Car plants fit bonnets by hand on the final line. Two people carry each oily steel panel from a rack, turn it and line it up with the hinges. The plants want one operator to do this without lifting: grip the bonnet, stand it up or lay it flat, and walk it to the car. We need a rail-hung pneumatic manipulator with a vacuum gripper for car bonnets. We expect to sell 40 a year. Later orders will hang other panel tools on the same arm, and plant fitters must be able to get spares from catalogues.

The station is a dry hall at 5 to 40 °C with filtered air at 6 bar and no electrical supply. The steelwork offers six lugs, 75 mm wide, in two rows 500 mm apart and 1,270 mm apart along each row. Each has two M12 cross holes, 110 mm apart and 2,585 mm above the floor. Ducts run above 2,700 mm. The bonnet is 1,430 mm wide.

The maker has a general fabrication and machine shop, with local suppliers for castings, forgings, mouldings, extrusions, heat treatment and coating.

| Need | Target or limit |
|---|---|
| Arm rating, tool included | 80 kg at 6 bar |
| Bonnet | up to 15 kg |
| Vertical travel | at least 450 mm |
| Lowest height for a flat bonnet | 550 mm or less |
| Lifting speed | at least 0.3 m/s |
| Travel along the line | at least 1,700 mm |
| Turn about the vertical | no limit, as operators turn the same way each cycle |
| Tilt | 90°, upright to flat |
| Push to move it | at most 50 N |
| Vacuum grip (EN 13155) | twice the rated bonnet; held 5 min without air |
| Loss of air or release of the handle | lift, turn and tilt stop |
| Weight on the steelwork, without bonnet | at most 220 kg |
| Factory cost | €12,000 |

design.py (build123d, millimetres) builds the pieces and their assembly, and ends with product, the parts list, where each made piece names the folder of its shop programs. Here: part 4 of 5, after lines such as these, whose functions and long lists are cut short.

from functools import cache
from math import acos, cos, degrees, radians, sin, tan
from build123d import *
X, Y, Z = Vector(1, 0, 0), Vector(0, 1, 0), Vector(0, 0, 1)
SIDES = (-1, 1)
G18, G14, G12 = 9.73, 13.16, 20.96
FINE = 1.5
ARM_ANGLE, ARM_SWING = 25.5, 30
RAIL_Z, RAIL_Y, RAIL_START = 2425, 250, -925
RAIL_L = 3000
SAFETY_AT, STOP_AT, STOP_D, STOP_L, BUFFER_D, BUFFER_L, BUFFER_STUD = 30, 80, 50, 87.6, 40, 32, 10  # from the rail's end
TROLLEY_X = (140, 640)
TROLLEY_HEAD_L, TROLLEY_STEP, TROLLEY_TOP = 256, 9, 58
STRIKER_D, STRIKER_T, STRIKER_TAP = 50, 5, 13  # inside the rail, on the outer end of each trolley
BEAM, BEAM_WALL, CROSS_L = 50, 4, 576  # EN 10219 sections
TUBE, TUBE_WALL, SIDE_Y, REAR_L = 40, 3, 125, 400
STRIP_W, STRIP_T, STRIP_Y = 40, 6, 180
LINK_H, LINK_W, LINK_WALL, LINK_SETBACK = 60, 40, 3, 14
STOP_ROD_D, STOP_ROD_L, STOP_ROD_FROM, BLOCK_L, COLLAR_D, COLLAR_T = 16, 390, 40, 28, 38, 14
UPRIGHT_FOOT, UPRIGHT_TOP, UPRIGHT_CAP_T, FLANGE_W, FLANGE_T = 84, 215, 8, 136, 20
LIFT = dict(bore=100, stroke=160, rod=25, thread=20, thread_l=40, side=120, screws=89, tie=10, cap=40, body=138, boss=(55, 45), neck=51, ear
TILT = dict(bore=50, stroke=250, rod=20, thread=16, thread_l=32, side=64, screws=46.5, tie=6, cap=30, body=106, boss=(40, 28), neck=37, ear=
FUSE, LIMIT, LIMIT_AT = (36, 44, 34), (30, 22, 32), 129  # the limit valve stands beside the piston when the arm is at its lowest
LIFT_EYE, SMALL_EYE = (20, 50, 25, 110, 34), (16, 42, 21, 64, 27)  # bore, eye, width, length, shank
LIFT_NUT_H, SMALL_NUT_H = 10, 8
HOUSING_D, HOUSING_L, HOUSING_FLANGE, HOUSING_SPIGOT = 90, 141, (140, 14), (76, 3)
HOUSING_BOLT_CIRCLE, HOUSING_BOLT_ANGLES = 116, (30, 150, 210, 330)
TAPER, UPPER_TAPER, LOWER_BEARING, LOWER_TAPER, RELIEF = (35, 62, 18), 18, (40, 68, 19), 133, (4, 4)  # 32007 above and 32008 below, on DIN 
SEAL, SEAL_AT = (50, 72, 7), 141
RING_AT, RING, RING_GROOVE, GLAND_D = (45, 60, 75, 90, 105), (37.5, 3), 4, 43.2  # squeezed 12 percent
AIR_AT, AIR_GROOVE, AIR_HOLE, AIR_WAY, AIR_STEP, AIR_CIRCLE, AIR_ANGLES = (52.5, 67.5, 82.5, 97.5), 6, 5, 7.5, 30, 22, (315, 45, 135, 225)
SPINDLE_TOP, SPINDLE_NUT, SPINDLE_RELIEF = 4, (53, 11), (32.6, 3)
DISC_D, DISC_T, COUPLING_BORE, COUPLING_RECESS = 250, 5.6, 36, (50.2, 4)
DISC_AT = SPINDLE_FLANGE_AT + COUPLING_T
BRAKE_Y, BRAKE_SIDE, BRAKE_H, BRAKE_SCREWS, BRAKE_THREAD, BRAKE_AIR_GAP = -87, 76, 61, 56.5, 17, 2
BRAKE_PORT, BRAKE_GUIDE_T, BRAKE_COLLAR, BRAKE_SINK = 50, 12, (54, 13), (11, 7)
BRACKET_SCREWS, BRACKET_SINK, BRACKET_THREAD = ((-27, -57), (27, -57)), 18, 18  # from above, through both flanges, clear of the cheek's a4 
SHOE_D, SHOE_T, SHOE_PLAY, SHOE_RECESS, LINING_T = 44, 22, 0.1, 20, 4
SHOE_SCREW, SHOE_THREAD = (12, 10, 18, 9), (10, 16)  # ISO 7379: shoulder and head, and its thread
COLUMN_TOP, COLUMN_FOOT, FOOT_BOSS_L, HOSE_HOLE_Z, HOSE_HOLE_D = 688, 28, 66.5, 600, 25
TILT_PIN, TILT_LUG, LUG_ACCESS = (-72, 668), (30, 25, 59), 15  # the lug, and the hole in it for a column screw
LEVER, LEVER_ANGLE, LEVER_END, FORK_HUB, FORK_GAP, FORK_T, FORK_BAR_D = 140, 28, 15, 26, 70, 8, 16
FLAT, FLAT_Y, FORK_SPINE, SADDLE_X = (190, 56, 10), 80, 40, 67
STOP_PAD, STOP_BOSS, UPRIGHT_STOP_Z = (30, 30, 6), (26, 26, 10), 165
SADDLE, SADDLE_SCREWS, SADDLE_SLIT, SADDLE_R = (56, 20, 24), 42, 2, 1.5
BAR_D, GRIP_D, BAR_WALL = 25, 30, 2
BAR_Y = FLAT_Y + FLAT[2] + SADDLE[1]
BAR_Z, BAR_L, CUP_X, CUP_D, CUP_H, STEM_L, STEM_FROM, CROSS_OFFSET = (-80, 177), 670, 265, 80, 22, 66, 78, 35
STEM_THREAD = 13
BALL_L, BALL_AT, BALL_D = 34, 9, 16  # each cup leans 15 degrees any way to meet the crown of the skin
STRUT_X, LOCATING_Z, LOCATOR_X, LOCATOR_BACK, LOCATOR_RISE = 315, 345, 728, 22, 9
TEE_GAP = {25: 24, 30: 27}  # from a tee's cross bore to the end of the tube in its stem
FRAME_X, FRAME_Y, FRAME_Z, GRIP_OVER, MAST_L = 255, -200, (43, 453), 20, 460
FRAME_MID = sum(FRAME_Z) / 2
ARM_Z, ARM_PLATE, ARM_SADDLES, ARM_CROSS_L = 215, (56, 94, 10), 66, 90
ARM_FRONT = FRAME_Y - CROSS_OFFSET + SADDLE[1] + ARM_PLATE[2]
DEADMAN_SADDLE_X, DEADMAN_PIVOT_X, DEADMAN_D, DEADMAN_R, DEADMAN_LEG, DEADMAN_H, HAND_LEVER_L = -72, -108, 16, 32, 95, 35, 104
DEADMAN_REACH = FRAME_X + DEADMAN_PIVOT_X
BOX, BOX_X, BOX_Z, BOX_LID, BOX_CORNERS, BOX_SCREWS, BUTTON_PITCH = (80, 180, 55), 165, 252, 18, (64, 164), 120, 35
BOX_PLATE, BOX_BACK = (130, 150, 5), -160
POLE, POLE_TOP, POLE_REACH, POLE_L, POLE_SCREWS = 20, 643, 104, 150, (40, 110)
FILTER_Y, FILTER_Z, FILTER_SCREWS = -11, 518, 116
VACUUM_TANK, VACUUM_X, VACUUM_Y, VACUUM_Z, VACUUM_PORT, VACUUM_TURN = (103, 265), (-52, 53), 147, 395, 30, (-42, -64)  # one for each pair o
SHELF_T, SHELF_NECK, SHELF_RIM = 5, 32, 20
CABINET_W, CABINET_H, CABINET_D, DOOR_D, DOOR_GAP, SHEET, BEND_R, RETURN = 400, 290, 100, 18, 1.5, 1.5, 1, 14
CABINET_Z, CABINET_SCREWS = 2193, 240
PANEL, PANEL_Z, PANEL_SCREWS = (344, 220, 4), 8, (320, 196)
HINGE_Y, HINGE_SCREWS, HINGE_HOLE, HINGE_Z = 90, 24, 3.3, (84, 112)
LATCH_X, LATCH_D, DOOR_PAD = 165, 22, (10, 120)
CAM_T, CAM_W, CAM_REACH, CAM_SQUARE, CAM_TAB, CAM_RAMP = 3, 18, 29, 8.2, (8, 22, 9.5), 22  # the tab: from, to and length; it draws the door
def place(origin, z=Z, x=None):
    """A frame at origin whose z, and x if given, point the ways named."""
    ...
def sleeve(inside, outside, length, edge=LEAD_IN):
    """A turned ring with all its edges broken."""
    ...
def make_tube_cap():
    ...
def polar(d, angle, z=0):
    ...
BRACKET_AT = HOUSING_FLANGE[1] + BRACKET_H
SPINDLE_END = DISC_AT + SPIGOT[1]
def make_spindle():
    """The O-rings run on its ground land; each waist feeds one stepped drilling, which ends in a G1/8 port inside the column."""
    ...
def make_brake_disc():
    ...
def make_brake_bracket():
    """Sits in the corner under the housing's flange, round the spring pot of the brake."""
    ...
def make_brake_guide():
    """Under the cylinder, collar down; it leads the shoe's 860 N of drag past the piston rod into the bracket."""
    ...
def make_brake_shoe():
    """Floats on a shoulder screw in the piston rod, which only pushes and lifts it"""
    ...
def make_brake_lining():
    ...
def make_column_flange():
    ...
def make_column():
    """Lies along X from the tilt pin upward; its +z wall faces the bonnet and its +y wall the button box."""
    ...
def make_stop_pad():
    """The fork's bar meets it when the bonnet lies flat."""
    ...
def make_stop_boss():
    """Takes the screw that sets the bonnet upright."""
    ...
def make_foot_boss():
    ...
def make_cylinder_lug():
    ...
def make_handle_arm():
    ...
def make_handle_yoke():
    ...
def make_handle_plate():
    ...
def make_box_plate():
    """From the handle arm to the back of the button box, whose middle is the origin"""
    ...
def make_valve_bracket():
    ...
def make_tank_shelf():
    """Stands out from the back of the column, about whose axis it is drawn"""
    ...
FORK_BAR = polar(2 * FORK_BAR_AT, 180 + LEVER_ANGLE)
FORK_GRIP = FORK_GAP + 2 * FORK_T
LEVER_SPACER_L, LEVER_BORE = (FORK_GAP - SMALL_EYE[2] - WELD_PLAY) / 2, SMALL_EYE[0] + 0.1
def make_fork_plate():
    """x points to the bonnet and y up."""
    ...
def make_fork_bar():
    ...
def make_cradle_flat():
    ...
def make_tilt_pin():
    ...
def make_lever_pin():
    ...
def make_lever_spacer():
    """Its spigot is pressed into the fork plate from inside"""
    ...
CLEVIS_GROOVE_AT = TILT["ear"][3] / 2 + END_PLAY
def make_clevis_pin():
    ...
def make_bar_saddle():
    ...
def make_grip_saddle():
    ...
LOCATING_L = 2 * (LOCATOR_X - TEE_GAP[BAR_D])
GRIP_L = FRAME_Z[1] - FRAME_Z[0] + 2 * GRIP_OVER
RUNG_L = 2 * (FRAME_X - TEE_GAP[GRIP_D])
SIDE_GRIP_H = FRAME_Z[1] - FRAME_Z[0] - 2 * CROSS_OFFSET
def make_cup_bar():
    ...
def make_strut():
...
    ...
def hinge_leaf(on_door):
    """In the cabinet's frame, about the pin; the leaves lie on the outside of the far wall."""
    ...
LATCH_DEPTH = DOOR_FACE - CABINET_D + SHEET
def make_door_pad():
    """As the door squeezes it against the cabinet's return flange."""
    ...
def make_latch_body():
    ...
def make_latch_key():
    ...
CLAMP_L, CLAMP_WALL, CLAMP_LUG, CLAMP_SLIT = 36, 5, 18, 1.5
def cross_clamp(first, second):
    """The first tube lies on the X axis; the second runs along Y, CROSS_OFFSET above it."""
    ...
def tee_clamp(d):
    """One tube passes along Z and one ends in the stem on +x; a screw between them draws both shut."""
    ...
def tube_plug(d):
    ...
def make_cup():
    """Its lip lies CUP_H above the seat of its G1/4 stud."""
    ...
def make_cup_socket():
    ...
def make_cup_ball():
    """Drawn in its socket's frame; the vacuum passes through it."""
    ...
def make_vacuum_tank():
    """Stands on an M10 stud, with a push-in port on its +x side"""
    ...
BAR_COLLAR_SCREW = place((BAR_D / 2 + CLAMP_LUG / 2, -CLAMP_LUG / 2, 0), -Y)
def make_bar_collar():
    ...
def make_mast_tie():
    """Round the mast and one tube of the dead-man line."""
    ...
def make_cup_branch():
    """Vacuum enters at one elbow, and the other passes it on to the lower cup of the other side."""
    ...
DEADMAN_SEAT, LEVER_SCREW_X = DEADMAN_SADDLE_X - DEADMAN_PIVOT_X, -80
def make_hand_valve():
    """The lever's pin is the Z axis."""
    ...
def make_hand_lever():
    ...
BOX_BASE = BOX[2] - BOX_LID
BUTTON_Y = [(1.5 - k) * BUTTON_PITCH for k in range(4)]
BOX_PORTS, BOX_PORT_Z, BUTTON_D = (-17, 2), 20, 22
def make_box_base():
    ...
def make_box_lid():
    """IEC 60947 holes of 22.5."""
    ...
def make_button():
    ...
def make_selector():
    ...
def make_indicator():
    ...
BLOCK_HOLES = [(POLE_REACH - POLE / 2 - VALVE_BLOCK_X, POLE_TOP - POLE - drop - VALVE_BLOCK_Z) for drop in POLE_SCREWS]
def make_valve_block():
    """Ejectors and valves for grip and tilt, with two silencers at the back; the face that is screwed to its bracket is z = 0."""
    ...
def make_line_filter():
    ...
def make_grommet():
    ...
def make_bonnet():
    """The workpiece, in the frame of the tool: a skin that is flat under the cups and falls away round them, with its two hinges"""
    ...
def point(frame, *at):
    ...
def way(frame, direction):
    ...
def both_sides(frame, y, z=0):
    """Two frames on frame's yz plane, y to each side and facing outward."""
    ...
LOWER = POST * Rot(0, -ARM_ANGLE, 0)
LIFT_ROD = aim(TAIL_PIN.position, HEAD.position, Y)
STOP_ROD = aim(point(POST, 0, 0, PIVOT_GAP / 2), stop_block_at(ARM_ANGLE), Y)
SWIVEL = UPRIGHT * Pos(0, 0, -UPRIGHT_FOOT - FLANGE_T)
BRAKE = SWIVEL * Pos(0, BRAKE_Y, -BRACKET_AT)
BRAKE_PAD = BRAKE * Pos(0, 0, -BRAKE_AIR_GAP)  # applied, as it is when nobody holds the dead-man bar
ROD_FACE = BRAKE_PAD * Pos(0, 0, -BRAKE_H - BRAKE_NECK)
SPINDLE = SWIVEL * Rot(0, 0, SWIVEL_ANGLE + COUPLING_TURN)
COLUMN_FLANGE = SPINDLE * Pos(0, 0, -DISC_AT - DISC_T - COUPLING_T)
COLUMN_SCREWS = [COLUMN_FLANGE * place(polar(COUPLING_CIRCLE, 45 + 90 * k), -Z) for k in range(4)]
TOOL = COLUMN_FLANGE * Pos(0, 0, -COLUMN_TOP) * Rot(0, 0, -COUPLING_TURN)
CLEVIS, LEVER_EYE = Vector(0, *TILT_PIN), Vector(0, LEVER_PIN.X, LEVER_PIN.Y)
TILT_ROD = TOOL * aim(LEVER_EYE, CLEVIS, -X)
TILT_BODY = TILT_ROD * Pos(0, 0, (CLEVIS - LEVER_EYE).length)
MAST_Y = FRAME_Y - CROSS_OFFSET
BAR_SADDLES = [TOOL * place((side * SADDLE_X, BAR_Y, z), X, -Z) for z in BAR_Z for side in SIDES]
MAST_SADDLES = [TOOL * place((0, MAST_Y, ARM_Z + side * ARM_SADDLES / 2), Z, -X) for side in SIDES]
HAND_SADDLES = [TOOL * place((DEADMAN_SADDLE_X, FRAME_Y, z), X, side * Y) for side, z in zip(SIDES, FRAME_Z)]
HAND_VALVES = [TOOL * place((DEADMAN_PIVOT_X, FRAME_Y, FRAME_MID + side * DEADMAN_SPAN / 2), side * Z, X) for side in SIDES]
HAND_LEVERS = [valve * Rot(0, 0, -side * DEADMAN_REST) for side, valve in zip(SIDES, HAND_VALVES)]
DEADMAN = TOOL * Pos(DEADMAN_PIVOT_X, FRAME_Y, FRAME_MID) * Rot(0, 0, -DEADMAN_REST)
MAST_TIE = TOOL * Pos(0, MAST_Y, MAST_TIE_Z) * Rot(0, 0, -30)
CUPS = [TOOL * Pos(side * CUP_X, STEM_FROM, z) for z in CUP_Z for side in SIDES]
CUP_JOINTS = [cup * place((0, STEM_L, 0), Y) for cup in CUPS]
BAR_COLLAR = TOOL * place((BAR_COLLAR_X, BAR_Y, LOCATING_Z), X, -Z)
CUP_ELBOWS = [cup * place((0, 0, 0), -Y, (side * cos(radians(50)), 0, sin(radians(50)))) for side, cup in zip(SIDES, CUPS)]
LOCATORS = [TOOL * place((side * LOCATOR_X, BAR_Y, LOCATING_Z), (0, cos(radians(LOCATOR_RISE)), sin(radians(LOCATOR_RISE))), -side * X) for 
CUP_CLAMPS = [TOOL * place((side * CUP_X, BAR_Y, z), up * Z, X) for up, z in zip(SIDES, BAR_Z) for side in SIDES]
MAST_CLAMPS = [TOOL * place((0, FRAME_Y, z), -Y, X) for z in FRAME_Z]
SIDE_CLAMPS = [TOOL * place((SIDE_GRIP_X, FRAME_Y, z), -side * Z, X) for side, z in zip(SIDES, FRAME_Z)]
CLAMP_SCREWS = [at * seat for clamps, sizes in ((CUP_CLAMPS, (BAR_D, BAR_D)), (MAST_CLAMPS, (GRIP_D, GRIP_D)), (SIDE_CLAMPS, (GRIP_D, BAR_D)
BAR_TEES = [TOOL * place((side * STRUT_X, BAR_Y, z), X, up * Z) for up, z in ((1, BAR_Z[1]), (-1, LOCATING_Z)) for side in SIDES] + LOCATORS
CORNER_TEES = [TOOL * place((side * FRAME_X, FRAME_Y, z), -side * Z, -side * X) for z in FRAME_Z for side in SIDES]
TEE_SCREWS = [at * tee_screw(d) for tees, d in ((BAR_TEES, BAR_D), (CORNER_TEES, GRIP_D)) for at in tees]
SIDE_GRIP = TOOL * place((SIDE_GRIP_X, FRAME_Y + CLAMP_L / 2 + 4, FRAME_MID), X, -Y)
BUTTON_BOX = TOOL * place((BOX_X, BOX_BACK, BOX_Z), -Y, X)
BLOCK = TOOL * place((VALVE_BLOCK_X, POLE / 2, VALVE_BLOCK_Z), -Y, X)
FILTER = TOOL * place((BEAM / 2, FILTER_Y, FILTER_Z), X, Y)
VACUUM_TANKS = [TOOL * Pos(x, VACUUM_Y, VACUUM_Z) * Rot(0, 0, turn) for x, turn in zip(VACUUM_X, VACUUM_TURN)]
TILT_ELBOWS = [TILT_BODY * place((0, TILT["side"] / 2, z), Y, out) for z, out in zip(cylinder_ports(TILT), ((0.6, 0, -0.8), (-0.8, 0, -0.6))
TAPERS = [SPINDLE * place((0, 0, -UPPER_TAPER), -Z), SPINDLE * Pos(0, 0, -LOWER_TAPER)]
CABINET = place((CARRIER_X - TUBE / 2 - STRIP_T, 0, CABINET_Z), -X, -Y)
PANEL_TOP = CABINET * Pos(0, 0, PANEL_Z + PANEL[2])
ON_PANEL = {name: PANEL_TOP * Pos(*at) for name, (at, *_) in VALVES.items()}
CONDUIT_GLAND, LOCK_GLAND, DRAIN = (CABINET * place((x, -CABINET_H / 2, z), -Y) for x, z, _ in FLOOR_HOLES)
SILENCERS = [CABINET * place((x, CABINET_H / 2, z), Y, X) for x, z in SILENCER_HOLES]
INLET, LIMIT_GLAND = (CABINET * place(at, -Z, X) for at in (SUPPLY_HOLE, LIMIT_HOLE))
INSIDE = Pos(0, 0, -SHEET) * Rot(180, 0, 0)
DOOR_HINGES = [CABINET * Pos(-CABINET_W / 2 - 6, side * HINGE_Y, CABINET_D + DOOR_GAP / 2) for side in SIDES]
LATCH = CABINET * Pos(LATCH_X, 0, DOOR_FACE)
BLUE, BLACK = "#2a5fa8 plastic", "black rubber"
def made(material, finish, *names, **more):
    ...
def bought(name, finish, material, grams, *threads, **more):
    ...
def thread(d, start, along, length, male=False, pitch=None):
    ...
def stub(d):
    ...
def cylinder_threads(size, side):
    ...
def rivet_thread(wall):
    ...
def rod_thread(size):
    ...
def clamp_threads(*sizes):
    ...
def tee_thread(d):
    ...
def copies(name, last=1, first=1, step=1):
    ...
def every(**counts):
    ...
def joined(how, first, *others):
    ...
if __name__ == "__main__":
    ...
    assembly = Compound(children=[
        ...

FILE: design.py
        *[SWIVEL * place(polar(HOUSING_BOLT_CIRCLE, angle, -HOUSING_FLANGE[1]), -Z) * cap_screw(10, 40) for angle in HOUSING_BOLT_ANGLES],  # Housing screw
        TAPERS[0] * taper_cup(TAPER),  # Taper cup-1
        TAPERS[0] * taper_cone(TAPER),  # Taper cone-1
        TAPERS[1] * taper_cup(LOWER_BEARING),  # Lower taper cup-1
        TAPERS[1] * taper_cone(LOWER_BEARING),  # Lower taper cone-1
        SWIVEL * Pos(0, 0, -SEAL_AT) * make_lip_seal(),  # Lip seal-1
        SPINDLE * make_spindle(),  # Spindle-1
        *[SWIVEL * Pos(0, 0, -z) * make_o_ring() for z in RING_AT],  # O-ring
        SPINDLE * Pos(0, 0, -UPPER_TAPER) * make_spindle_nut(),  # Spindle nut-1
        *[SWIVEL * place((-HOUSING_D / 2, 0, -z), -X, Y) * round_fitting(14) for z in AIR_AT],  # Swivel fitting
        *[SPINDLE * place(polar(AIR_CIRCLE, angle, -SPINDLE_END), -Z) * round_fitting(SPINDLE_FITTING_L) for angle in AIR_ANGLES],  # Spindle fitting
        SWIVEL * Pos(0, 0, -BRACKET_AT) * make_brake_bracket(),  # Brake bracket-1
        *[SWIVEL * Pos(*at, FLANGE_T) * countersunk_screw(8, 50) for at in BRACKET_SCREWS],  # Bracket screw
        BRAKE * make_brake_cylinder(),  # Brake cylinder-1
        BRAKE_PAD * make_brake_piston(),  # Brake piston-1
        BRAKE * place((0, 0, -BRAKE_H), -Z, X) * make_brake_guide(),  # Brake guide-1
        *[BRAKE * place((x, y, BRAKE_SINK[1] - BRAKE_H - BRAKE_GUIDE_T), -Z) * cap_screw(6, 80) for x, y in grid(BRAKE_SCREWS, BRAKE_SCREWS)],  # Brake screw
        ROD_FACE * Pos(0, 0, -SHOE_T) * make_brake_shoe(),  # Brake shoe-1
        ROD_FACE * Rot(180, 0, 0) * make_shoe_screw(),  # Shoe screw-1
        ROD_FACE * Pos(0, 0, -SHOE_T - LINING_T) * make_brake_lining(),  # Brake lining-1
        SPINDLE * Pos(0, 0, -DISC_AT - DISC_T) * make_brake_disc(),  # Brake disc-1

        COLUMN_FLANGE * make_column_flange(),  # Column flange-1
        *[at * cap_screw(8, 30) for at in COLUMN_SCREWS],  # Column screw
        TOOL * place((0, 0, 0), Y, Z) * make_column(),  # Column-1
        TOOL * place((-FOOT_BOSS_L / 2, 0, 0), X) * make_foot_boss(),  # Foot boss-1
        TOOL * place((0, -BEAM / 2, TILT_PIN[1]), Z, -Y) * make_cylinder_lug(),  # Cylinder lug-1
        TOOL * place(((BEAM + TUBE) / 2, BEAM / 2, ARM_Z), Z, -Y) * make_handle_arm(),  # Handle arm-1
        TOOL * Pos(BEAM / 2 + TUBE - ARM_CROSS_L, ARM_FRONT + TUBE / 2, ARM_Z) * make_handle_yoke(),  # Handle yoke-1
        TOOL * place(((BEAM + TUBE) / 2, BEAM / 2, ARM_Z), Y, X) * make_tube_cap(),  # Tube cap-7
        *[TOOL * place((BEAM / 2 + TUBE + (side - 1) * ARM_CROSS_L / 2, ARM_FRONT + TUBE / 2, ARM_Z), side * X, Y) * make_tube_cap() for side in SIDES],  # Tube cap
        TOOL * place((0, ARM_FRONT, ARM_Z), -Y, X) * make_handle_plate(),  # Handle plate-1
        BUTTON_BOX * Pos(0, 0, -BOX_PLATE[2]) * make_box_plate(),  # Box plate-1
        TOOL * place((BEAM / 2, POLE / 2, POLE_TOP), -Y, X) * make_valve_bracket(),  # Valve bracket-1
        TOOL * Pos(0, 0, VACUUM_Z - SHELF_T) * make_tank_shelf(),  # Tank shelf-1
        *[at * make_vacuum_tank() for at in VACUUM_TANKS],  # Vacuum tank
        *[at * place((0, 0, -SHELF_T), -Z) * nut(10, HEX[10][2], collar=3) for at in VACUUM_TANKS],  # Tank nut
        *[at * make_grommet() for at in both_sides(TOOL * Rot(0, 0, -90), BEAM / 2, HOSE_HOLE_Z)],  # Grommet
        TOOL * place((0, -BEAM / 2, -FORK_BAR.X), -Y, X) * make_stop_pad(),  # Stop pad-1
        TOOL * place((0, BEAM / 2, UPRIGHT_STOP_Z), Y, X) * make_stop_boss(),  # Stop boss-1
        TOOL * place((0, FLAT_Y - HEX[10][1], UPRIGHT_STOP_Z), Y, X) * hex_bolt(10, 60),  # Upright stop-1
        TOOL * place((0, BEAM / 2 + STOP_BOSS[2], UPRIGHT_STOP_Z), Y, X) * nut(10, HEX[10][2]),  # Upright stop nut-1
        BLOCK * make_valve_block(),  # Valve block-1
        *[BLOCK * Pos(x, y, POLE) * cap_screw(6, 30) for x, y in BLOCK_HOLES],  # Block screw
        FILTER * make_line_filter(),  # Line filter-1
        *[FILTER * Pos(0, side * FILTER_SCREWS / 2, 0) * rivet_nut(BEAM_WALL) for side in SIDES],  # Rivet nut
        *[FILTER * Pos(0, side * FILTER_SCREWS / 2, 3) * cap_screw(5, 14) for side in SIDES],  # Filter screw

        TILT_BODY * make_tilt_cylinder(),  # Tilt cylinder-1
        TILT_ROD * Pos(0, 0, SMALL_EYE[3] + SMALL_NUT_H + cylinder_levels(TILT)[2]) * make_tilt_piston(),  # Tilt piston-1
        TILT_ROD * Pos(0, 0, SMALL_EYE[3]) * nut(16, SMALL_NUT_H),  # Tilt nut-1
        TILT_ROD * rod_end(SMALL_EYE),  # Tilt eye-1
        TILT_ELBOWS[0] * make_tilt_check(),  # Tilt check-1
        TILT_ELBOWS[1] * elbow_fitting(G14, 8, 17),  # Tilt throttle-1
        *[at * flanged_bush(12, 14, 11.1, 20, 0.9) for at in both_sides(TOOL * Pos(CLEVIS) * Rot(0, 0, -90), TILT_LUG[0] / 2)],  # Lug bush
        TOOL * place(CLEVIS, X) * make_clevis_pin(),  # Clevis pin-1
        *[TOOL * place(CLEVIS + side * X * CLEVIS_GROOVE_AT, side * X, Y) * make_clip() for side in SIDES],  # Clevis clip

        *[TOOL * place((x, 0, 0), X, Y) * make_fork_plate() for x in (-FORK_GRIP / 2, FORK_GAP / 2)],  # Fork plate
        TOOL * place((-FORK_GAP / 2, FORK_BAR.X, FORK_BAR.Y), X) * make_fork_bar(),  # Fork bar-1
        *[TOOL * place((0, FLAT_Y, z), Y, -X) * make_cradle_flat() for z in BAR_Z],  # Cradle flat
        TOOL * place((-FORK_GRIP / 2, 0, 0), X) * make_tilt_pin(),  # Tilt pin-1
        TOOL * place(LEVER_EYE - X * FORK_GRIP / 2, X) * make_lever_pin(),  # Lever pin-1
        *[at * make_lever_spacer() for at in both_sides(TOOL * Pos(LEVER_EYE) * Rot(0, 0, -90), FORK_GAP / 2 - LEVER_SPACER_L)],  # Lever spacer
        *[at * make_bar_saddle() for at in BAR_SADDLES],  # Bar saddle
        *[at * make_grip_saddle() for at in MAST_SADDLES + HAND_SADDLES],  # Grip saddle
        *[at * place((side * SADDLE_SCREWS / 2, SADDLE[1], 0), Y) * cap_screw(6, 50) for at in BAR_SADDLES + MAST_SADDLES + HAND_SADDLES for side in SIDES],  # Saddle screw
        *[TOOL * place((-BAR_L / 2, BAR_Y, z), X) * make_cup_bar() for z in BAR_Z],  # Cup bar
        *[at * cross_clamp(BAR_D, BAR_D) for at in CUP_CLAMPS],  # Cup clamp
        *[at * place((0, 0, 0), Y) * make_cup_stem() for at in CUPS],  # Cup stem
        *[at * make_cup_socket() for at in CUP_JOINTS],  # Cup socket
        *[at * make_cup_ball() for at in CUP_JOINTS],  # Cup ball
        *[at * Pos(0, 0, BALL_L) * make_cup() for at in CUP_JOINTS],  # Cup
        *[at * elbow_fitting(G14, 8, 17) for at in CUP_ELBOWS],  # Cup elbow
        *[at * place((0, 0, 0), -Y, X) * make_cup_branch() for at in CUPS[2:]],  # Cup branch
        *[at * tee_clamp(BAR_D) for at in BAR_TEES],  # Bar tee
        *[TOOL * Pos(side * STRUT_X, BAR_Y, BAR_Z[1] + TEE_GAP[BAR_D]) * make_strut() for side in SIDES],  # Strut
        TOOL * place((-LOCATING_L / 2, BAR_Y, LOCATING_Z), X) * make_locating_bar(),  # Locating bar-1
        BAR_COLLAR * make_bar_collar(),  # Bar collar-1
        BAR_COLLAR * BAR_COLLAR_SCREW * cap_screw(6, 20),  # Collar screw-1
        *[at * Pos(0, 0, -LOCATOR_BACK) * Rot(0, 0, 180) * make_locator() for at in LOCATORS],  # Locator
        *[TOOL * place((side * BAR_L / 2, BAR_Y, z), side * X) * tube_plug(BAR_D) for z in BAR_Z for side in SIDES],  # Bar plug

        TOOL * Pos(0, MAST_Y, FRAME_MID - MAST_L / 2) * make_mast(),  # Mast-1
        MAST_TIE * make_mast_tie(),  # Mast tie-1
        *[at * cross_clamp(GRIP_D, GRIP_D) for at in MAST_CLAMPS],  # Mast clamp
        *[TOOL * place((-RUNG_L / 2, FRAME_Y, z), X) * make_rung() for z in FRAME_Z],  # Rung
        *[at * tee_clamp(GRIP_D) for at in CORNER_TEES],  # Corner tee
        *[TOOL * Pos(side * FRAME_X, FRAME_Y, FRAME_MID - GRIP_L / 2) * make_grip() for side in SIDES],  # Grip
        *[TOOL * place((x, y, FRAME_MID + end * length / 2), end * Z) * tube_plug(GRIP_D) for x, y, length in ((-FRAME_X, FRAME_Y, GRIP_L), (FRAME_X, FRAME_Y, GRIP_L), (0, MAST_Y, MAST_L)) for end in SIDES],  # Grip plug
        *[at * cross_clamp(GRIP_D, BAR_D) for at in SIDE_CLAMPS],  # Side clamp
        *[at * cap_screw(6, 20) for at in CLAMP_SCREWS],  # Clamp screw
        *[at * cap_screw(6, 30) for at in TEE_SCREWS],  # Tee screw
        SIDE_GRIP * make_side_grip(),  # Side grip-1
        *[SIDE_GRIP * place((0, side * SIDE_GRIP_H / 2, 0), -X) * tube_plug(BAR_D) for side in SIDES],  # Bar plug
        *[at * make_hand_valve() for at in HAND_VALVES],  # Hand valve
        *[at * make_hand_lever() for at in HAND_LEVERS],  # Hand lever
        *[at * place((LEVER_SCREW_X, -side * (DEADMAN_D / 2 + 6), 0), -side * Y) * set_screw(6, 6) for side, at in zip(SIDES, HAND_LEVERS)],  # Lever screw
        DEADMAN * place((DEADMAN_LEG - DEADMAN_REACH, 0, 0), Y, -X) * make_deadman_bar(),  # Deadman bar-1
        BUTTON_BOX * make_box_base(),  # Box base-1
        *[BUTTON_BOX * Pos(0, side * BOX_SCREWS / 2, 3) * cap_screw(5, 8) for side in SIDES],  # Box screw
        BUTTON_BOX * Pos(0, 0, BOX_BASE) * make_box_lid(),  # Box lid-1
        *[BUTTON_BOX * Pos(x, y, BOX_BASE + 6) * tapping_screw(3.5, 16) for x, y in grid(*BOX_CORNERS)],  # Lid screw
        *[BUTTON_BOX * Pos(0, y, BOX[2]) * make_button() for y in BUTTON_Y[:2]],  # Release button
        BUTTON_BOX * Pos(0, BUTTON_Y[2], BOX[2]) * make_selector(),  # Tilt selector-1
        BUTTON_BOX * Pos(0, BUTTON_Y[3], BOX[2]) * make_indicator(),  # Grip button-1
        *[BUTTON_BOX * place((0, y, BOX[2] - 3), -Z, X) * nut(BUTTON_D, 5, 27) for y in BUTTON_Y],  # Button nut

        CABINET * make_cabinet(),  # Cabinet-1
        *[CABINET * Pos(x, y, SHEET) * cap_screw(6, 8) for x, y in grid(2 * STRIP_Y, CABINET_SCREWS)],  # Cabinet screw
        *[CABINET * Pos(x, y, 0) * sleeve(5, 7.1, PANEL_Z, 0) for x, y in grid(*PANEL_SCREWS)],  # Standoff
        CABINET * Pos(0, 0, PANEL_Z) * make_valve_panel(),  # Valve panel-1
        *[PANEL_TOP * Pos(x, y, 0) * cap_screw(5, 10) for x, y in grid(*PANEL_SCREWS)],  # Panel screw
        ON_PANEL["Filter regulator"] * make_filter_regulator(),  # Filter regulator-1
        *[ON_PANEL[name] * make_regulator() for name in ("Empty regulator", "Loaded regulator")],  # Balance regulator
        ON_PANEL["Selector valve"] * plain_valve("Selector valve"),  # Selector valve-1
        ON_PANEL["Sensing valve"] * plain_valve("Sensing valve"),  # Sensing valve-1
        ON_PANEL["Blocking valve"] * make_blocking_valve(),  # Blocking valve-1
        ON_PANEL["Lowering valve"] * plain_valve("Lowering valve"),  # Lowering valve-1
        ON_PANEL["Booster"] * plain_valve("Booster"),  # Booster-1
        ON_PANEL["Manifold"] * plain_valve("Manifold"),  # Manifold-1
        *[PANEL_TOP * Pos(x, y, 4) * cap_screw(4, 8) for x, y in VALVE_SCREWS],  # Valve screw
        CONDUIT_GLAND * make_conduit_gland(),  # Conduit gland-1
        CONDUIT_GLAND * INSIDE * nut(25, 6, 30),  # Conduit nut-1
        *[at * wall_fitting(16, 20, 17, 22, 8) for at in (INLET, LOCK_GLAND, DRAIN)],  # Bulkhead
        LIMIT_GLAND * wall_fitting(16, 20, 17, 22, 9),  # Limit gland-1
        *[at * wall_fitting(16, 20, 12, 26, 8) for at in SILENCERS],  # Silencer
        *[at * INSIDE * nut(16, SMALL_NUT_H) for at in (INLET, LOCK_GLAND, DRAIN, *SILENCERS, LIMIT_GLAND)],  # Bulkhead nut
        CABINET * Pos(0, 0, DOOR_FACE) * Rot(180, 0, 0) * make_door(),  # Door-1
        *[at * hinge_leaf(False) for at in DOOR_HINGES],  # Cabinet leaf
        *[at * hinge_leaf(True) for at in DOOR_HINGES],  # Door leaf
        *[CABINET * place((-CABINET_W / 2 - 2, y, z), -X) * tapping_screw(4.2, 9.5) for z in HINGE_Z for y in HINGE_HOLES],  # Hinge screw
        CABINET * Pos(CABINET_W / 2 - FOLD - 1 - DOOR_PAD[0] / 2, 0, CABINET_D) * make_door_pad(),  # Door pad-1
        LATCH * make_latch_body(),  # Latch body-1
        LATCH * INSIDE * nut(LATCH_D, 5, 27),  # Latch nut-1
        LATCH * make_latch_key(),  # Latch key-1
        LATCH * Pos(0, 0, -LATCH_DEPTH - CAM_T) * make_latch_cam(),  # Latch cam-1
        LATCH * place((0, 0, -LATCH_DEPTH - CAM_T), -Z) * make_latch_screw(),  # Latch screw-1

        TOOL * make_bonnet(),  # Bonnet-1
    ])

    YELLOW, BRIGHT = "#d6c400 paint", "stainless steel"
    WHEEL_NAMES, GUIDE_NAMES = [f"wheel {k}" for k in range(1, 17)], [f"guide roller {k}" for k in range(1, 5)]
    CUP_NAMES = [f"cup {k}" for k in range(1, 5)]
    REACH = STOP_AT + STOP_D / 2 + BUFFER_L + STRIKER_T + TROLLEY_HEAD_L / 2
    TRAVEL = [RAIL_START + REACH - TROLLEY_X[0], RAIL_START + RAIL_L - REACH - TROLLEY_X[1]]
    LIFT_RANGE = [-ARM_SWING - ARM_ANGLE, ARM_SWING - ARM_ANGLE]
    STOP_WAY, LIFT_WAY, TILT_WAY = way(STOP_ROD, Z), way(LIFT_ROD, Z), way(TILT_ROD, Z)
    LINK_WAY, LINK_UP = way(LOWER, X), way(LOWER, Z)
    BUTTON_THREAD = thread(BUTTON_D, (0, 0, 0), -Z, 30, True, 1)

    product = {
        "name": "Rail-hung pneumatic manipulator with a vacuum bonnet gripper",
        "yearly": 40,
        "pieces": {
            **made("aluminium 6063-T6", "anodised aluminium", "Rail"),
            **made("mild steel S235", "zinc steel", "Hanger", "Slot nut", "Safety sleeve", "End plate", "Trolley angle", "Striker", "Lock arm", "Pin washer", "Latch cam", "Valve panel"),
            **made("aluminium 6061-T6", "#6b6e70 aluminium", "Trolley plate"),
            **made("aluminium 6061-T6", "anodised aluminium", "End stop", "Swivel housing", "Brake bracket", "Brake guide", "Bar saddle", "Grip saddle"),
            **made("aluminium 6061-T6", "anodised aluminium", "Cup stem", threads=[thread(G14, (0, 0, 0), Z, STEM_THREAD), thread(G14, (0, 0, STEM_L), -Z, STEM_THREAD)]),
            **made("acetal (POM)", "white plastic", "Wheel", "Guide roller", "Thrust ring"),
            **made("acetal (POM)", "#d9a400 plastic", "Locator"),
            **made("phenolic laminate", "#3a3632 plastic", "Brake lining"),
            **made("alloy steel 42CrMo4", "blackened steel", "Stop block"),
            **made("alloy steel 42CrMo4", "steel", "Axle", "Stop pin", "Tail pin", "Head pin", "Tilt pin", "Lever pin", "Clevis pin"),
            **made("case-hardening steel 16MnCr5", "steel", "Arm pin"),
            **made("alloy steel 42CrMo4", "steel", "Spindle", threads=[thread(TAPER[0], (0, 0, -SPINDLE_TOP), -Z, UPPER_TAPER + 1 - SPINDLE_TOP, True, FINE)]),
            **made("free-cutting steel 11SMnPb30", "zinc steel", "Stop collar", "Lever spacer", "Brake shoe"),
            **made("steel C45", "#5c604a steel", "Brake disc"),
            **made("structural steel S355", YELLOW, "Rear cross beam", "Front cross beam", "Side beam", "Rear tube", "Post tie", "Post", "Brace", "Head", "Cabinet drop", "Cabinet stay", "Lower link", "Upper link", "Column", "Handle arm", "Handle yoke",
                   "Beam cap", "Tube cap", "Saddle pad", "Gusset", "Corner gusset", "Post plate", "Post cap", "Post cheek", "Cheek tie", "Cabinet strip", "Lock base", "Tail plate", "Stop lug", "Upright cheek", "Upright cap", "Upright flange",
                   "Head boss", "Link hub", "Column flange", "Foot boss", "Cylinder lug", "Stop pad", "Stop boss", "Handle plate", "Box plate", "Valve bracket", "Fork plate", "Fork bar", "Cradle flat",
                   "Stop spacer", "Tail spacer", "Lock spacer", "Tank shelf"),
            **made("stainless steel 304", BRIGHT, "Pivot plate", "Cup bar", "Strut", "Locating bar", "Mast", "Rung", "Grip", "Side grip", "Deadman bar"),
            **made("steel DC01", "#a9a9a2 paint", "Cabinet", "Door"),
            # Each screw without a lock nut goes in with medium thread locker
            **{name: {"bought": size} for name, size in {
                "Hanger bolt": "ISO4017 M12x25", "Slot screw": "ISO4026 M10x16", "Stop bolt": "ISO4017 M12x120", "Stop bolt nut": "ISO7040 M12", "End screw": "TAPPING 6.3x19",
                "Wheel bearing inner": "BEARING 6201", "Wheel bearing outer": "BEARING 6201", "Clevis clip": "DIN6799 8", "Striker screw": "ISO10642 M5x16", "Lock dowel": "ISO2338 8x20",
                "Suspension bolt": "ISO4017 M16x45", "Suspension nut": "ISO7040 M16", "Foot bolt": "ISO4017 M10x16", "Tie bolt": "ISO4017 M6x20", "Reservoir screw": "ISO4762 M5x14",
                "Limit screw": "ISO4026 M4x6", "Tank nut": "ISO7040 M10", "Clip screw": "ISO4762 M5x14", "Indicator screw": "ISO4762 M5x16",
                "Stop rod": f"ROD M16x{STOP_ROD_L}", "Stop nut": "ISO4032 M16", "Block pin": "ISO2338 12x16", "Lock screw": "ISO4762 M8x20", "Lift nut": "ISO4035 M20x1.5", "Pin bolt": "ISO4017 M8x16",
                "Housing screw": "ISO4762 M10x40", "O-ring": f"ORING {RING[0]}x{RING[1]}", "Bracket screw": "ISO10642 M8x50", "Brake screw": "ISO4762 M6x80", "Column screw": "ISO4762 M8x30",
                "Upright stop": "ISO4017 M10x60", "Upright stop nut": "ISO4032 M10", "Filter screw": "ISO4762 M5x14",
                "Tilt nut": "ISO4035 M16x1.5", "Box screw": "ISO4762 M5x8", "Lid screw": "TAPPING 3.5x16",
                "Cabinet screw": "ISO4762 M6x8", "Standoff": "STANDOFF M5x8", "Panel screw": "ISO4762 M5x10", "Valve screw": "ISO4762 M4x8", "Bulkhead nut": "ISO4035 M16x1.5",
                "Lever screw": "ISO4026 M6x6", "Hinge screw": "TAPPING 4.2x9.5"}.items()},
            **{name: {"bought": size, "finish": "zinc steel"} for name, size in {
                "Plate screw": "ISO10642 M5x12", "Block screw": "ISO4762 M6x30", "Saddle screw": "ISO4762 M6x50", "Clamp screw": "ISO4762 M6x20", "Collar screw": "ISO4762 M6x20", "Tee screw": "ISO4762 M6x30"}.items()},
            "Buffer": bought("rubber buffer 40 x 32 with M8 stud", BLACK, "rubber NR", 65, thread(8, (0, 0, 0), -Z, BUFFER_STUD, male=True)),
            "Wheel circlip": bought("internal circlip DIN 472 32 x 1.2", "blackened steel", "spring steel", 2, flexible=True),
            "Wheel clip": bought("external circlip DIN 471 12 x 1", "blackened steel", "spring steel", 0.5, flexible=True),
            "Rivet nut": bought("small-head rivet nut M5 for a grip of 4", "zinc steel", "steel", 2, rivet_thread(BEAM_WALL), set=True),
            "Clip nut": bought("small-head rivet nut M5 for a grip of 3", "zinc steel", "steel", 2, rivet_thread(LINK_WALL), set=True),
            "Guide screw": bought("shoulder screw ISO 7379 8 x 8, M6", "blackened steel", "steel", 10, thread(6, (0, 0, 0), -Z, 11, male=True)),
            "Reservoir": bought("air reservoir 0.6 l, 16 bar, with foot, drain cock, shut-off and inlet check valve", "#3f6fb0 paint", "steel", 950),
            "Hose coupling": bought("safety quick coupling DN 7.2 for 12 hose, vents when parted", "nickel", "brass", 130),
            "Hub circlip": bought("internal circlip DIN 472 37 x 1.5", "blackened steel", "spring steel", 4, flexible=True),
            "Arm bearing": bought("sealed needle roller bearing RNA 4904 2RS, 25 x 37 x 17", "steel", "bearing steel", 56),
            "Stop buffer": bought("polyurethane buffer ring 36 x 17 x 16, 90 Shore A", BLACK, "TPU", 15),
            "Conduit clip": bought("conduit clip for 22", "black plastic", "PA6", 6),
            "Lock indicator": bought("air pressure indicator for 4 tube", "aluminium", "aluminium", 45),
            "Stop eye": bought("rod end ISO 12240-4 K, 16, M16", "zinc steel", "steel", 220, thread(16, (0, 0, SMALL_EYE[3]), -Z, 28)),
            "Lift cylinder": bought("low-friction air cylinder ISO 6431 100 x 160 with magnetic piston and MP2 clevis, 10 bar", "#8d8478 aluminium", "aluminium", 4900, *cylinder_threads(LIFT, -Y)),
            "Lift piston": bought("low-friction air cylinder ISO 6431 100 x 160 with magnetic piston and MP2 clevis, 10 bar", "chrome", "steel", 1950, rod_thread(LIFT)),
            "Lift eye": bought("long rod end 20, M20 x 1.5", "zinc steel", "steel", 560, thread(20, (0, 0, LIFT_EYE[3]), -Z, 35, pitch=FINE)),
            "Lift fuse": bought("hose-rupture valve G1/2 for a cylinder port, shuts at 500 Nl/min, with bleed screw", "#8d8478 aluminium", "aluminium", 170, stub(G12), thread(G12, FUSE_PORT, X, 0.7 * G12)),

            "Limit valve": bought("magnet-operated 3/2 air valve for a 10 tie rod, normally open", "black plastic", "aluminium", 45, thread(4, (0, LIFT["tie"] / 2, 0), Y, (LIMIT[1] - LIFT["tie"]) / 2)),
            "Lift elbow": bought("push-in elbow G1/2 for 16 tube", "black plastic", "brass", 85, stub(G12)),
            "Breather": bought("flat sintered silencer G1/2", "#6e6658 steel", "bronze", 30, stub(G12)),
            "Rod lock": bought("spring-applied rod lock 5 kN, air release 4 bar and hand release, with 20 rod and eye", "#8d8478 aluminium", "aluminium", 1900),
            "Lock rod": bought("spring-applied rod lock 5 kN, air release 4 bar and hand release, with 20 rod and eye", "chrome", "steel", 820),
            "Bush": bought("flanged plain bush ISO 3547 20 x 23 x 16.5, PTFE-lined", "bronze", "bronze", 16),
            "Lock bush": bought("flanged plain bush ISO 3547 20 x 23 x 11.5, PTFE-lined", "bronze", "bronze", 12),
            "Lug bush": bought("flanged plain bush ISO 3547 12 x 14 x 12, PTFE-lined", "bronze", "bronze", 5),
            "Taper cup": bought("taper roller bearing 32007, 35 x 62 x 18", "steel", "bearing steel", 75),
            "Taper cone": bought("taper roller bearing 32007, 35 x 62 x 18", "steel", "bearing steel", 150),
            "Lower taper cup": bought("taper roller bearing 32008, 40 x 68 x 19", "steel", "bearing steel", 90),
            "Lower taper cone": bought("taper roller bearing 32008, 40 x 68 x 19", "steel", "bearing steel", 180),
            "Lip seal": bought("radial shaft seal DIN 3760 50 x 72 x 7", BLACK, "rubber NBR", 24),
            "Spindle nut": bought("bearing lock nut GUK M35 x 1.5 with nylon insert", "zinc steel", "steel", 80, thread(TAPER[0], (0, 0, 0), Z, SPINDLE_NUT[1], pitch=FINE)),
            "Swivel fitting": bought("round push-in fitting G1/8 for 6 tube, with sealant on its thread", "nickel", "brass", 10, stub(G18)),
            "Spindle fitting": bought("long round push-in fitting G1/8 for 6 tube, with sealant on its thread", "nickel", "brass", 24, stub(G18)),
            "Shoe screw": bought("shoulder screw ISO 7379 12 x 10, M10", "blackened steel", "steel", 34, thread(SHOE_THREAD[0], (0, 0, 0), -Z, SHOE_THREAD[1], male=True)),
            "Brake cylinder": bought("spring-extend tandem cylinder 63 x 10, 2.2 kN, air release 4.5 bar", "aluminium", "aluminium", 900),
            "Brake piston": bought("spring-extend tandem cylinder 63 x 10, 2.2 kN, air release 4.5 bar", "chrome", "steel", 420, thread(SHOE_THREAD[0], (0, 0, -BRAKE_H - BRAKE_NECK), Z, SHOE_THREAD[1] + 3)),
            "Grommet": bought("grommet for a 25 hole", BLACK, "rubber EPDM", 3),
            "Valve block": bought("air-piloted valve terminal: two air-saving 85 kPa ejectors with filters and check valves, vacuum switches 60 kPa, warning whistle, interlocked blow-off, closed-centre 5/3 tilt valve", "#8e9092 paint", "aluminium", 1400, *[thread(6, (x, y, 0), -Z, 14) for x, y in BLOCK_HOLES]),
            "Vacuum tank": bought("vacuum reservoir 2 l with M10 stud and port for 6 tube", "aluminium", "aluminium", 560, thread(10, (0, 0, 0), -Z, 20, male=True)),
            "Line filter": bought("in-line air filter 5 micron", "#2a5fa8 plastic", "aluminium", 90),
            "Tilt cylinder": bought("double-acting air cylinder ISO 15552 50 x 250 with MP2 clevis, 10 bar", "anodised aluminium", "aluminium", 1950, *cylinder_threads(TILT, Y)),
            "Tilt piston": bought("double-acting air cylinder ISO 15552 50 x 250 with MP2 clevis, 10 bar", "chrome", "steel", 1000, rod_thread(TILT)),
            "Tilt eye": bought("rod end ISO 8139 16, M16 x 1.5", "zinc steel", "steel", 220, thread(16, (0, 0, SMALL_EYE[3]), -Z, 28, pitch=FINE)),
            "Tilt check": bought("meter-out throttle with piloted check valve G1/4 for 8 tube", "brass", "brass", 55, stub(G14)),
            "Tilt throttle": bought("meter-out throttle G1/4 for 8 tube", "brass", "brass", 35, stub(G14)),
            "Cup clamp": bought("two-way tube clamp 25 x 25", "aluminium", "aluminium", 115, *clamp_threads(BAR_D, BAR_D)),
            "Mast clamp": bought("two-way tube clamp 30 x 30", "aluminium", "aluminium", 135, *clamp_threads(GRIP_D, GRIP_D)),
            "Side clamp": bought("two-way tube clamp 30 x 25", "aluminium", "aluminium", 125, *clamp_threads(GRIP_D, BAR_D)),
            "Bar tee": bought("tee tube clamp 25", "aluminium", "aluminium", 90, tee_thread(BAR_D)),
            "Corner tee": bought("tee tube clamp 30", "aluminium", "aluminium", 115, tee_thread(GRIP_D)),
            "Bar collar": bought("slit clamp collar 25", "aluminium", "aluminium", 55, thread(6, point(BAR_COLLAR_SCREW, 0, 0, -(CLAMP_LUG + CLAMP_SLIT) / 2), Y, (CLAMP_LUG - CLAMP_SLIT) / 2)),
            "Mast tie": bought("cable tie 4.8 x 200", "black plastic", "PA6", 1, flexible=True),
            "Bar plug": bought("ribbed plug for 25 x 2 tube", BLACK, "TPE", 3),
            "Grip plug": bought("ribbed plug for 30 x 2 tube", BLACK, "TPE", 4),
            "Cup": bought("suction cup 80 for oily sheet, G1/4", "#24388f rubber", "rubber NBR", 55, stub(G14)),
            "Cup socket": bought("ball joint G1/4 for suction cups, 15 degrees each way", "nickel", "brass", 40, stub(G14)),
            "Cup ball": bought("ball joint G1/4 for suction cups, 15 degrees each way", "nickel", "brass", 40, thread(G14, (0, 0, BALL_L), -Z, 10)),
            "Cup elbow": bought("push-in elbow G1/4 for 8 tube", "nickel", "brass", 25, stub(G14)),
            "Cup branch": bought("push-in tee G1/4 with two elbows for 8 tube", "nickel", "brass", 70, stub(G14)),
            "Hand valve": bought("3/2 hand lever valve with spring return", "#dfe3df plastic", "aluminium", 230, *[thread(6, (DEADMAN_SEAT, side * SADDLE_SCREWS / 2, DEADMAN_H / 2), -Z, 13) for side in SIDES]),
            "Hand lever": bought("3/2 hand lever valve with spring return", "#c9d2cf plastic", "aluminium", 90, *[thread(6, (LEVER_SCREW_X, side * DEADMAN_D / 2, 0), side * Y, 6) for side in SIDES]),
            "Box base": bought("base of a four-hole control station 80 x 180", "#55585a plastic", "PC", 120),
            "Box lid": bought("lid of a four-hole control station 80 x 180", "#d5d6d8 plastic", "PC", 70),
            "Release button": bought("22 push button with 3/2 air valve", "black plastic", "PA6", 45, BUTTON_THREAD),
            "Tilt selector": bought("22 three-position selector, sprung to the middle, with two 3/2 air valves and legend plate", "#2c3036 plastic", "PA6", 60, BUTTON_THREAD),
            "Grip button": bought("22 push button with bleed valve and air-driven green indicator", "#5fcf7a plastic", "PA6", 45, BUTTON_THREAD),
            "Button nut": bought("ring nut M22 x 1", "black plastic", "PA6", 2, thread(BUTTON_D, (0, 0, 0), Z, 5, pitch=1)),
            "Filter regulator": bought("filter regulator with lockable shut-off, 40 micron, 6 bar", "#3c4044 plastic", "aluminium", 520),
            "Balance regulator": bought("precision pressure regulator 0.1 to 8 bar with gauge", "aluminium", "aluminium", 380),
            "Selector valve": bought("air-piloted 3/2 selector valve", "aluminium", "aluminium", 150),
            "Sensing valve": bought("adjustable 3/2 pressure switch valve, open below its set pressure", "aluminium", "aluminium", 140),
            "Blocking valve": bought("piloted check valve with take-offs", "aluminium", "aluminium", 260),
            "Lowering valve": bought("air-piloted 3/2 valve G1/4 with an OR element in its pilot, on a sub-base with take-offs", "aluminium", "aluminium", 280),
            "Booster": bought("volume booster 1:1 with relief", "aluminium", "aluminium", 420),
            "Manifold": bought("six-way air manifold", "aluminium", "aluminium", 150),
            "Conduit gland": bought("conduit gland M25 x 1.5", "black plastic", "PA6", 20, thread(25, (0, 0, 0), -Z, 11, True, FINE)),
            "Conduit nut": bought("gland lock nut M25 x 1.5", "black plastic", "PA6", 4, thread(25, (0, 0, 0), Z, 6, pitch=FINE)),
            "Bulkhead": bought("push-in bulkhead union M16 x 1.5", "nickel", "brass", 35, thread(16, (0, 0, 0), -Z, 11, True, FINE)),
            "Limit gland": bought("gland M16 x 1.5 for two 4 tubes", "black plastic", "PA6", 10, thread(16, (0, 0, 0), -Z, 11, True, FINE)),
            "Silencer": bought("bulkhead exhaust throttle with silencer M16 x 1.5", "nickel", "brass", 35, thread(16, (0, 0, 0), -Z, 11, True, FINE)),
            "Cabinet leaf": bought("cabinet hinge 40", "zinc steel", "steel", 25),
            "Door leaf": bought("cabinet hinge 40", "zinc steel", "steel", 18),
            "Door pad": bought("self-adhesive EPDM foam strip 10 x 25, squeezed to 18", "black rubber", "foam", 4),
            "Latch body": bought("quarter-turn latch with wing knob", "chrome", "zinc", 35, thread(LATCH_D, (0, 0, 0), -Z, LATCH_DEPTH - 1, True, FINE)),
            "Latch key": bought("quarter-turn latch with wing knob", "black plastic", "zinc", 35, thread(5, (0, 0, -LATCH_DEPTH - 2.8), Z, 12)),
            "Latch screw": bought("socket screw M5 x 10 with captive washer 15", "zinc steel", "steel", 4, thread(5, (0, 0, 0), -Z, 8.8, male=True)),
            "Latch nut": bought("lock nut M22 x 1.5", "zinc steel", "steel", 9, thread(LATCH_D, (0, 0, 0), Z, 5, pitch=FINE)),
            "Bonnet": bought("car bonnet in bare steel", "#a9abb0 paint", "steel", 12000, prop=True),
        },
        "bodies": {
            "rails": every(Rail=2, Hanger=6, Slot_nut=6, Hanger_bolt=12, Slot_screw=6, End_stop=4, Buffer=4, Safety_sleeve=4, Stop_bolt=8, Stop_bolt_nut=8, End_plate=4, End_screw=8),
            "carriage": [
                *every(Trolley_plate=4, Axle=8, Wheel_bearing_inner=16, Wheel_clip=16, Guide_screw=4, Striker=4, Striker_screw=4, Trolley_angle=8, Suspension_bolt=4, Suspension_nut=4, Foot_bolt=16),
                *every(Rear_cross_beam=1, Front_cross_beam=1, Beam_cap=5, Saddle_pad=4, Gusset=18, Corner_gusset=2, Side_beam=2, Rear_tube=4, Tube_cap=6, Post_plate=1, Post_tie=2, Post=1, Post_cap=2, Brace=1, Head=1, Head_boss=1, Post_cheek=2),
                *every(Cabinet_drop=2, Cabinet_stay=2, Cabinet_strip=2, Lock_base=1, Lock_arm=2, Lock_screw=4, Lock_dowel=4, Cheek_tie=1, Tie_bolt=4, Reservoir=1, Rivet_nut=2, Reservoir_screw=2, Hose_coupling=1, Bush=2, Lock_bush=2, Stop_pin=1, Stop_spacer=2, Pivot_plate=2),
                *[f"Plate screw-{k}" for k in (1, 2, 5, 6)], *copies("Arm pin", 3, 1, 2),
                *every(Cabinet=1, Cabinet_screw=4, Standoff=4, Valve_panel=1, Panel_screw=4, Filter_regulator=1, Balance_regulator=2, Selector_valve=1, Sensing_valve=1, Blocking_valve=1, Lowering_valve=1, Booster=1, Manifold=1, Valve_screw=18),
                *every(Conduit_gland=1, Conduit_nut=1, Bulkhead=3, Limit_gland=1, Silencer=2, Bulkhead_nut=6, Cabinet_leaf=2, Hinge_screw=4)],
            **{name: [f"Wheel-{k}", f"Wheel bearing outer-{k}", f"Wheel circlip-{k}"] for k, name in enumerate(WHEEL_NAMES, 1)},
            **{name: [f"Guide roller-{k}"] for k, name in enumerate(GUIDE_NAMES, 1)},
            "door": [*every(Door=1, Door_leaf=2, Door_pad=1, Latch_body=1, Latch_nut=1), *copies("Hinge screw", 8, 5)],
            "latch": every(Latch_key=1, Latch_cam=1, Latch_screw=1),
            "lower link": [*every(Lower_link=1, Link_hub=2, Tail_plate=2, Stop_lug=2, Arm_bearing=4, Thrust_ring=4, Hub_circlip=4, Conduit_clip=2, Clip_nut=2, Clip_screw=2, Lock_indicator=1, Indicator_screw=2, Tail_pin=1, Tail_spacer=2, Lock_spacer=1), "Pin washer-2", "Pin bolt-2"],
            "upper link": ["Upper link-1", *copies("Link hub", 4, 3), *copies("Arm bearing", 8, 5), *copies("Thrust ring", 8, 5), *copies("Hub circlip", 8, 5)],
            "lift cylinder": every(Lift_cylinder=1, Lift_fuse=1, Lift_elbow=1, Limit_valve=1, Limit_screw=1, Breather=1, Head_pin=1, Pin_washer=1, Pin_bolt=1),
            "lift piston": every(Lift_piston=1, Lift_nut=1, Lift_eye=1),
            "lock": ["Rod lock-1"],
            "lock rod": ["Lock rod-1"],
            "stop rod": every(Stop_eye=1, Stop_rod=1, Stop_nut=3, Stop_collar=2),
            "stop block": every(Stop_block=1, Stop_buffer=2, Block_pin=2),
            "upright": [
                *every(Upright_cheek=2, Upright_cap=1, Upright_flange=1, Swivel_housing=1, Housing_screw=4, Taper_cup=1, Lower_taper_cup=1, Lip_seal=1, Swivel_fitting=4, Brake_bracket=1, Bracket_screw=2, Brake_cylinder=1, Brake_guide=1, Brake_screw=4),
                *[f"Plate screw-{k}" for k in (3, 4, 7, 8)], *copies("O-ring", 5), *copies("Arm pin", 4, 2, 2), *copies("Pivot plate", 4, 3)],
            "brake pad": every(Brake_piston=1, Brake_shoe=1, Shoe_screw=1, Brake_lining=1),
            "column": [
                *every(Spindle=1, Taper_cone=1, Lower_taper_cone=1, Spindle_fitting=4, Spindle_nut=1, Brake_disc=1, Column_flange=1, Column_screw=4, Column=1, Foot_boss=1, Cylinder_lug=1, Handle_arm=1, Handle_yoke=1, Handle_plate=1, Box_plate=1, Valve_bracket=1),
                *copies("Rivet nut", 4, 3), *copies("Tube cap", 9, 7), *copies("Bush", 4, 3), *copies("Saddle screw", 16, 9), *copies("Bar plug", 6, 5), *copies("Clamp screw", 16, 9), *copies("Tee screw", 10, 7),
                *every(Grommet=2, Stop_pad=1, Stop_boss=1, Upright_stop=1, Upright_stop_nut=1, Valve_block=1, Block_screw=2, Line_filter=1, Filter_screw=2, Lug_bush=2, Grip_saddle=4, Mast=1, Mast_clamp=2, Rung=2, Corner_tee=4, Grip=2, Grip_plug=6),
                *every(Tank_shelf=1, Vacuum_tank=2, Tank_nut=2, Mast_tie=1, Side_clamp=2, Side_grip=1, Hand_valve=2, Box_base=1, Box_screw=2, Box_lid=1, Lid_screw=4, Release_button=2, Tilt_selector=1, Grip_button=1, Button_nut=4)],
            "dead-man": every(Hand_lever=2, Lever_screw=2, Deadman_bar=1),
            "tilt cylinder": every(Tilt_cylinder=1, Tilt_check=1, Tilt_throttle=1, Clevis_pin=1, Clevis_clip=2),
            "tilt piston": every(Tilt_piston=1, Tilt_nut=1, Tilt_eye=1),
            "cradle": [
                *every(Fork_plate=2, Fork_bar=1, Cradle_flat=2, Tilt_pin=1, Lever_pin=1, Lever_spacer=2, Bar_saddle=4, Saddle_screw=8, Cup_bar=2, Cup_clamp=4, Cup_stem=4, Cup_socket=4, Cup_elbow=2, Cup_branch=2),
                *every(Bar_tee=6, Strut=2, Locating_bar=1, Bar_collar=1, Collar_screw=1, Locator=2, Bar_plug=4, Clamp_screw=8, Tee_screw=6, Bonnet=1), *copies("Pin washer", 4, 3), *copies("Pin bolt", 4, 3)],
            **{name: [f"Cup ball-{k}", f"Cup-{k}"] for k, name in enumerate(CUP_NAMES, 1)},
        },
        "joins": [
            *joined("weld", "Rear cross beam-1", *copies("Side beam", 2), *copies("Rear tube", 2), "Post plate-1", "Saddle pad-1", "Saddle pad-3", *copies("Beam cap", 2), *copies("Gusset", 4), *copies("Gusset", 12, 9)),
            *joined("weld", "Front cross beam-1", *copies("Side beam", 2), "Saddle pad-2", "Saddle pad-4", *copies("Beam cap", 4, 3), *copies("Gusset", 8, 5), *copies("Gusset", 16, 13)),
            *[[f"Saddle pad-{k // 4 + 1}", f"Gusset-{k + 1}", "weld"] for k in range(16)],
            *[join for k in (1, 2) for join in joined("weld", f"Corner gusset-{k}", "Front cross beam-1", f"Side beam-{k}")],
            *[[f"{plate}-{k}", f"{spacer}-{k}", "weld"] for k in (1, 2) for plate, spacer in (("Post cheek", "Stop spacer"), ("Tail plate", "Tail spacer"))], ["Tail plate-2", "Lock spacer-1", "weld"],
            *joined("weld", "Post plate-1", *copies("Rear tube", 2), "Post-1", "Brace-1"),
            *joined("weld", "Post-1", *copies("Post tie", 2), *copies("Post cap", 2), "Brace-1", "Head-1", *copies("Gusset", 18, 17)),
            *joined("weld", "Head-1", "Head boss-1", "Beam cap-5", *copies("Gusset", 18, 17)),
            *joined("weld", "Post cap-1", *copies("Post cheek", 2)),
            ["Post cheek-2", "Lock base-1", "weld"], ["Rear cross beam-1", "Brace-1", "weld"],
            *[join for k in (1, 2) for join in joined("weld", f"Rear tube-{k}", f"Post tie-{k}", "Rear tube-4", f"Cabinet stay-{k}", f"Tube cap-{k + 4}") + joined("weld", f"Cabinet drop-{k}", f"Cabinet stay-{k}")],
            *[join for k in (3, 4) for join in joined("weld", f"Rear tube-{k}", *copies("Cabinet drop", 2), *copies("Cabinet strip", 2), *copies("Tube cap", 2 * k - 4, 2 * k - 5))],
            *joined("weld", "Lower link-1", *copies("Link hub", 2), *copies("Tail plate", 2), *copies("Stop lug", 2)),
            *joined("weld", "Link hub-1", *copies("Tail plate", 2)),
            *joined("weld", "Upper link-1", *copies("Link hub", 4, 3)),
            *[join for k in (1, 2) for join in joined("weld", f"Upright cheek-{k}", "Upright cap-1", "Upright flange-1") + joined("weld", f"Fork plate-{k}", "Fork bar-1", *copies("Cradle flat", 2))],
            *joined("weld", "Column-1", "Column flange-1", "Foot boss-1", "Cylinder lug-1", "Stop pad-1", "Stop boss-1", "Handle arm-1", "Valve bracket-1", "Tank shelf-1"),
            *joined("weld", "Handle arm-1", "Handle yoke-1", "Box plate-1", "Tube cap-7"),
            *joined("weld", "Handle yoke-1", "Handle plate-1", *copies("Tube cap", 9, 8)),
            *[[f"Trolley plate-{k // 2 + 1}", f"Axle-{k + 1}", "press"] for k in range(8)],
            *[[f"Wheel-{k}", f"{name}-{k}", how] for k in range(1, 17) for name, how in (("Wheel bearing outer", "press"), ("Wheel circlip", "snap"))],
            *[[f"Axle-{k // 2 + 1}", f"Wheel clip-{k + 1}", "snap"] for k in range(16)],
            *[[f"Link hub-{k // 2 + 1}", f"{name}-{k + 1}", how] for k in range(8) for name, how in (("Hub circlip", "snap"), ("Arm bearing", "press"), ("Thrust ring", "press"))],
            *joined("press", "Head boss-1", *copies("Bush", 2)), *joined("press", "Foot boss-1", *copies("Bush", 4, 3)), *joined("press", "Cylinder lug-1", *copies("Lug bush", 2)),
            *joined("stake", "Rear cross beam-1", *copies("Rivet nut", 2)), *joined("stake", "Column-1", *copies("Rivet nut", 4, 3)), *joined("stake", "Lower link-1", *copies("Clip nut", 2)),
            *[[f"Lock arm-{k}", f"Lock bush-{k}", "press"] for k in (1, 2)], *joined("press", "Stop block-1", *copies("Block pin", 2)), *joined("press", "Cabinet-1", *copies("Standoff", 4)),
            *joined("press", "Lock base-1", *copies("Lock dowel", 4)),
            *joined("press", "Swivel housing-1", "Taper cup-1", "Lower taper cup-1", "Lip seal-1"), *[[f"Fork plate-{k}", f"Lever spacer-{k}", "press"] for k in (1, 2)],
            *joined("glue", "Stop block-1", *copies("Stop buffer", 2)), ["Locating bar-1", "Bar collar-1", "clamp"], ["Mast-1", "Mast tie-1", "tie"],
            ["Brake shoe-1", "Brake lining-1", "glue"], ["Door-1", "Door pad-1", "glue"], *joined("snap", "Column-1", *copies("Grommet", 2)), *joined("snap", "Clevis pin-1", *copies("Clevis clip", 2)),
            *[[f"Cup bar-{k // 2 + 1}", f"{name}-{k + 1}", how] for k in range(4) for name, how in (("Bar saddle", "clamp"), ("Cup clamp", "clamp"), ("Bar plug", "press"))],
            *[[f"Cup clamp-{k}", f"Cup stem-{k}", "clamp"] for k in range(1, 5)],
            *[join for k in (1, 2) for join in (
                *joined("clamp", f"Bar tee-{k}", "Cup bar-2", f"Strut-{k}"), *joined("clamp", f"Bar tee-{k + 2}", "Locating bar-1", f"Strut-{k}"), *joined("clamp", f"Bar tee-{k + 4}", "Locating bar-1", f"Locator-{k}"),
                *joined("clamp", "Mast-1", f"Grip saddle-{k}", f"Mast clamp-{k}"),
                *joined("clamp", f"Rung-{k}", f"Mast clamp-{k}", f"Side clamp-{k}", f"Grip saddle-{k + 2}", *copies("Corner tee", 2 * k, 2 * k - 1)),
                *joined("clamp", f"Grip-{k}", f"Corner tee-{k}", f"Corner tee-{k + 2}"), *joined("press", f"Grip-{k}", *copies("Grip plug", 2 * k, 2 * k - 1)),
                ["Mast-1", f"Grip plug-{k + 4}", "press"], ["Side grip-1", f"Side clamp-{k}", "clamp"], ["Side grip-1", f"Bar plug-{k + 4}", "press"])],
        ],
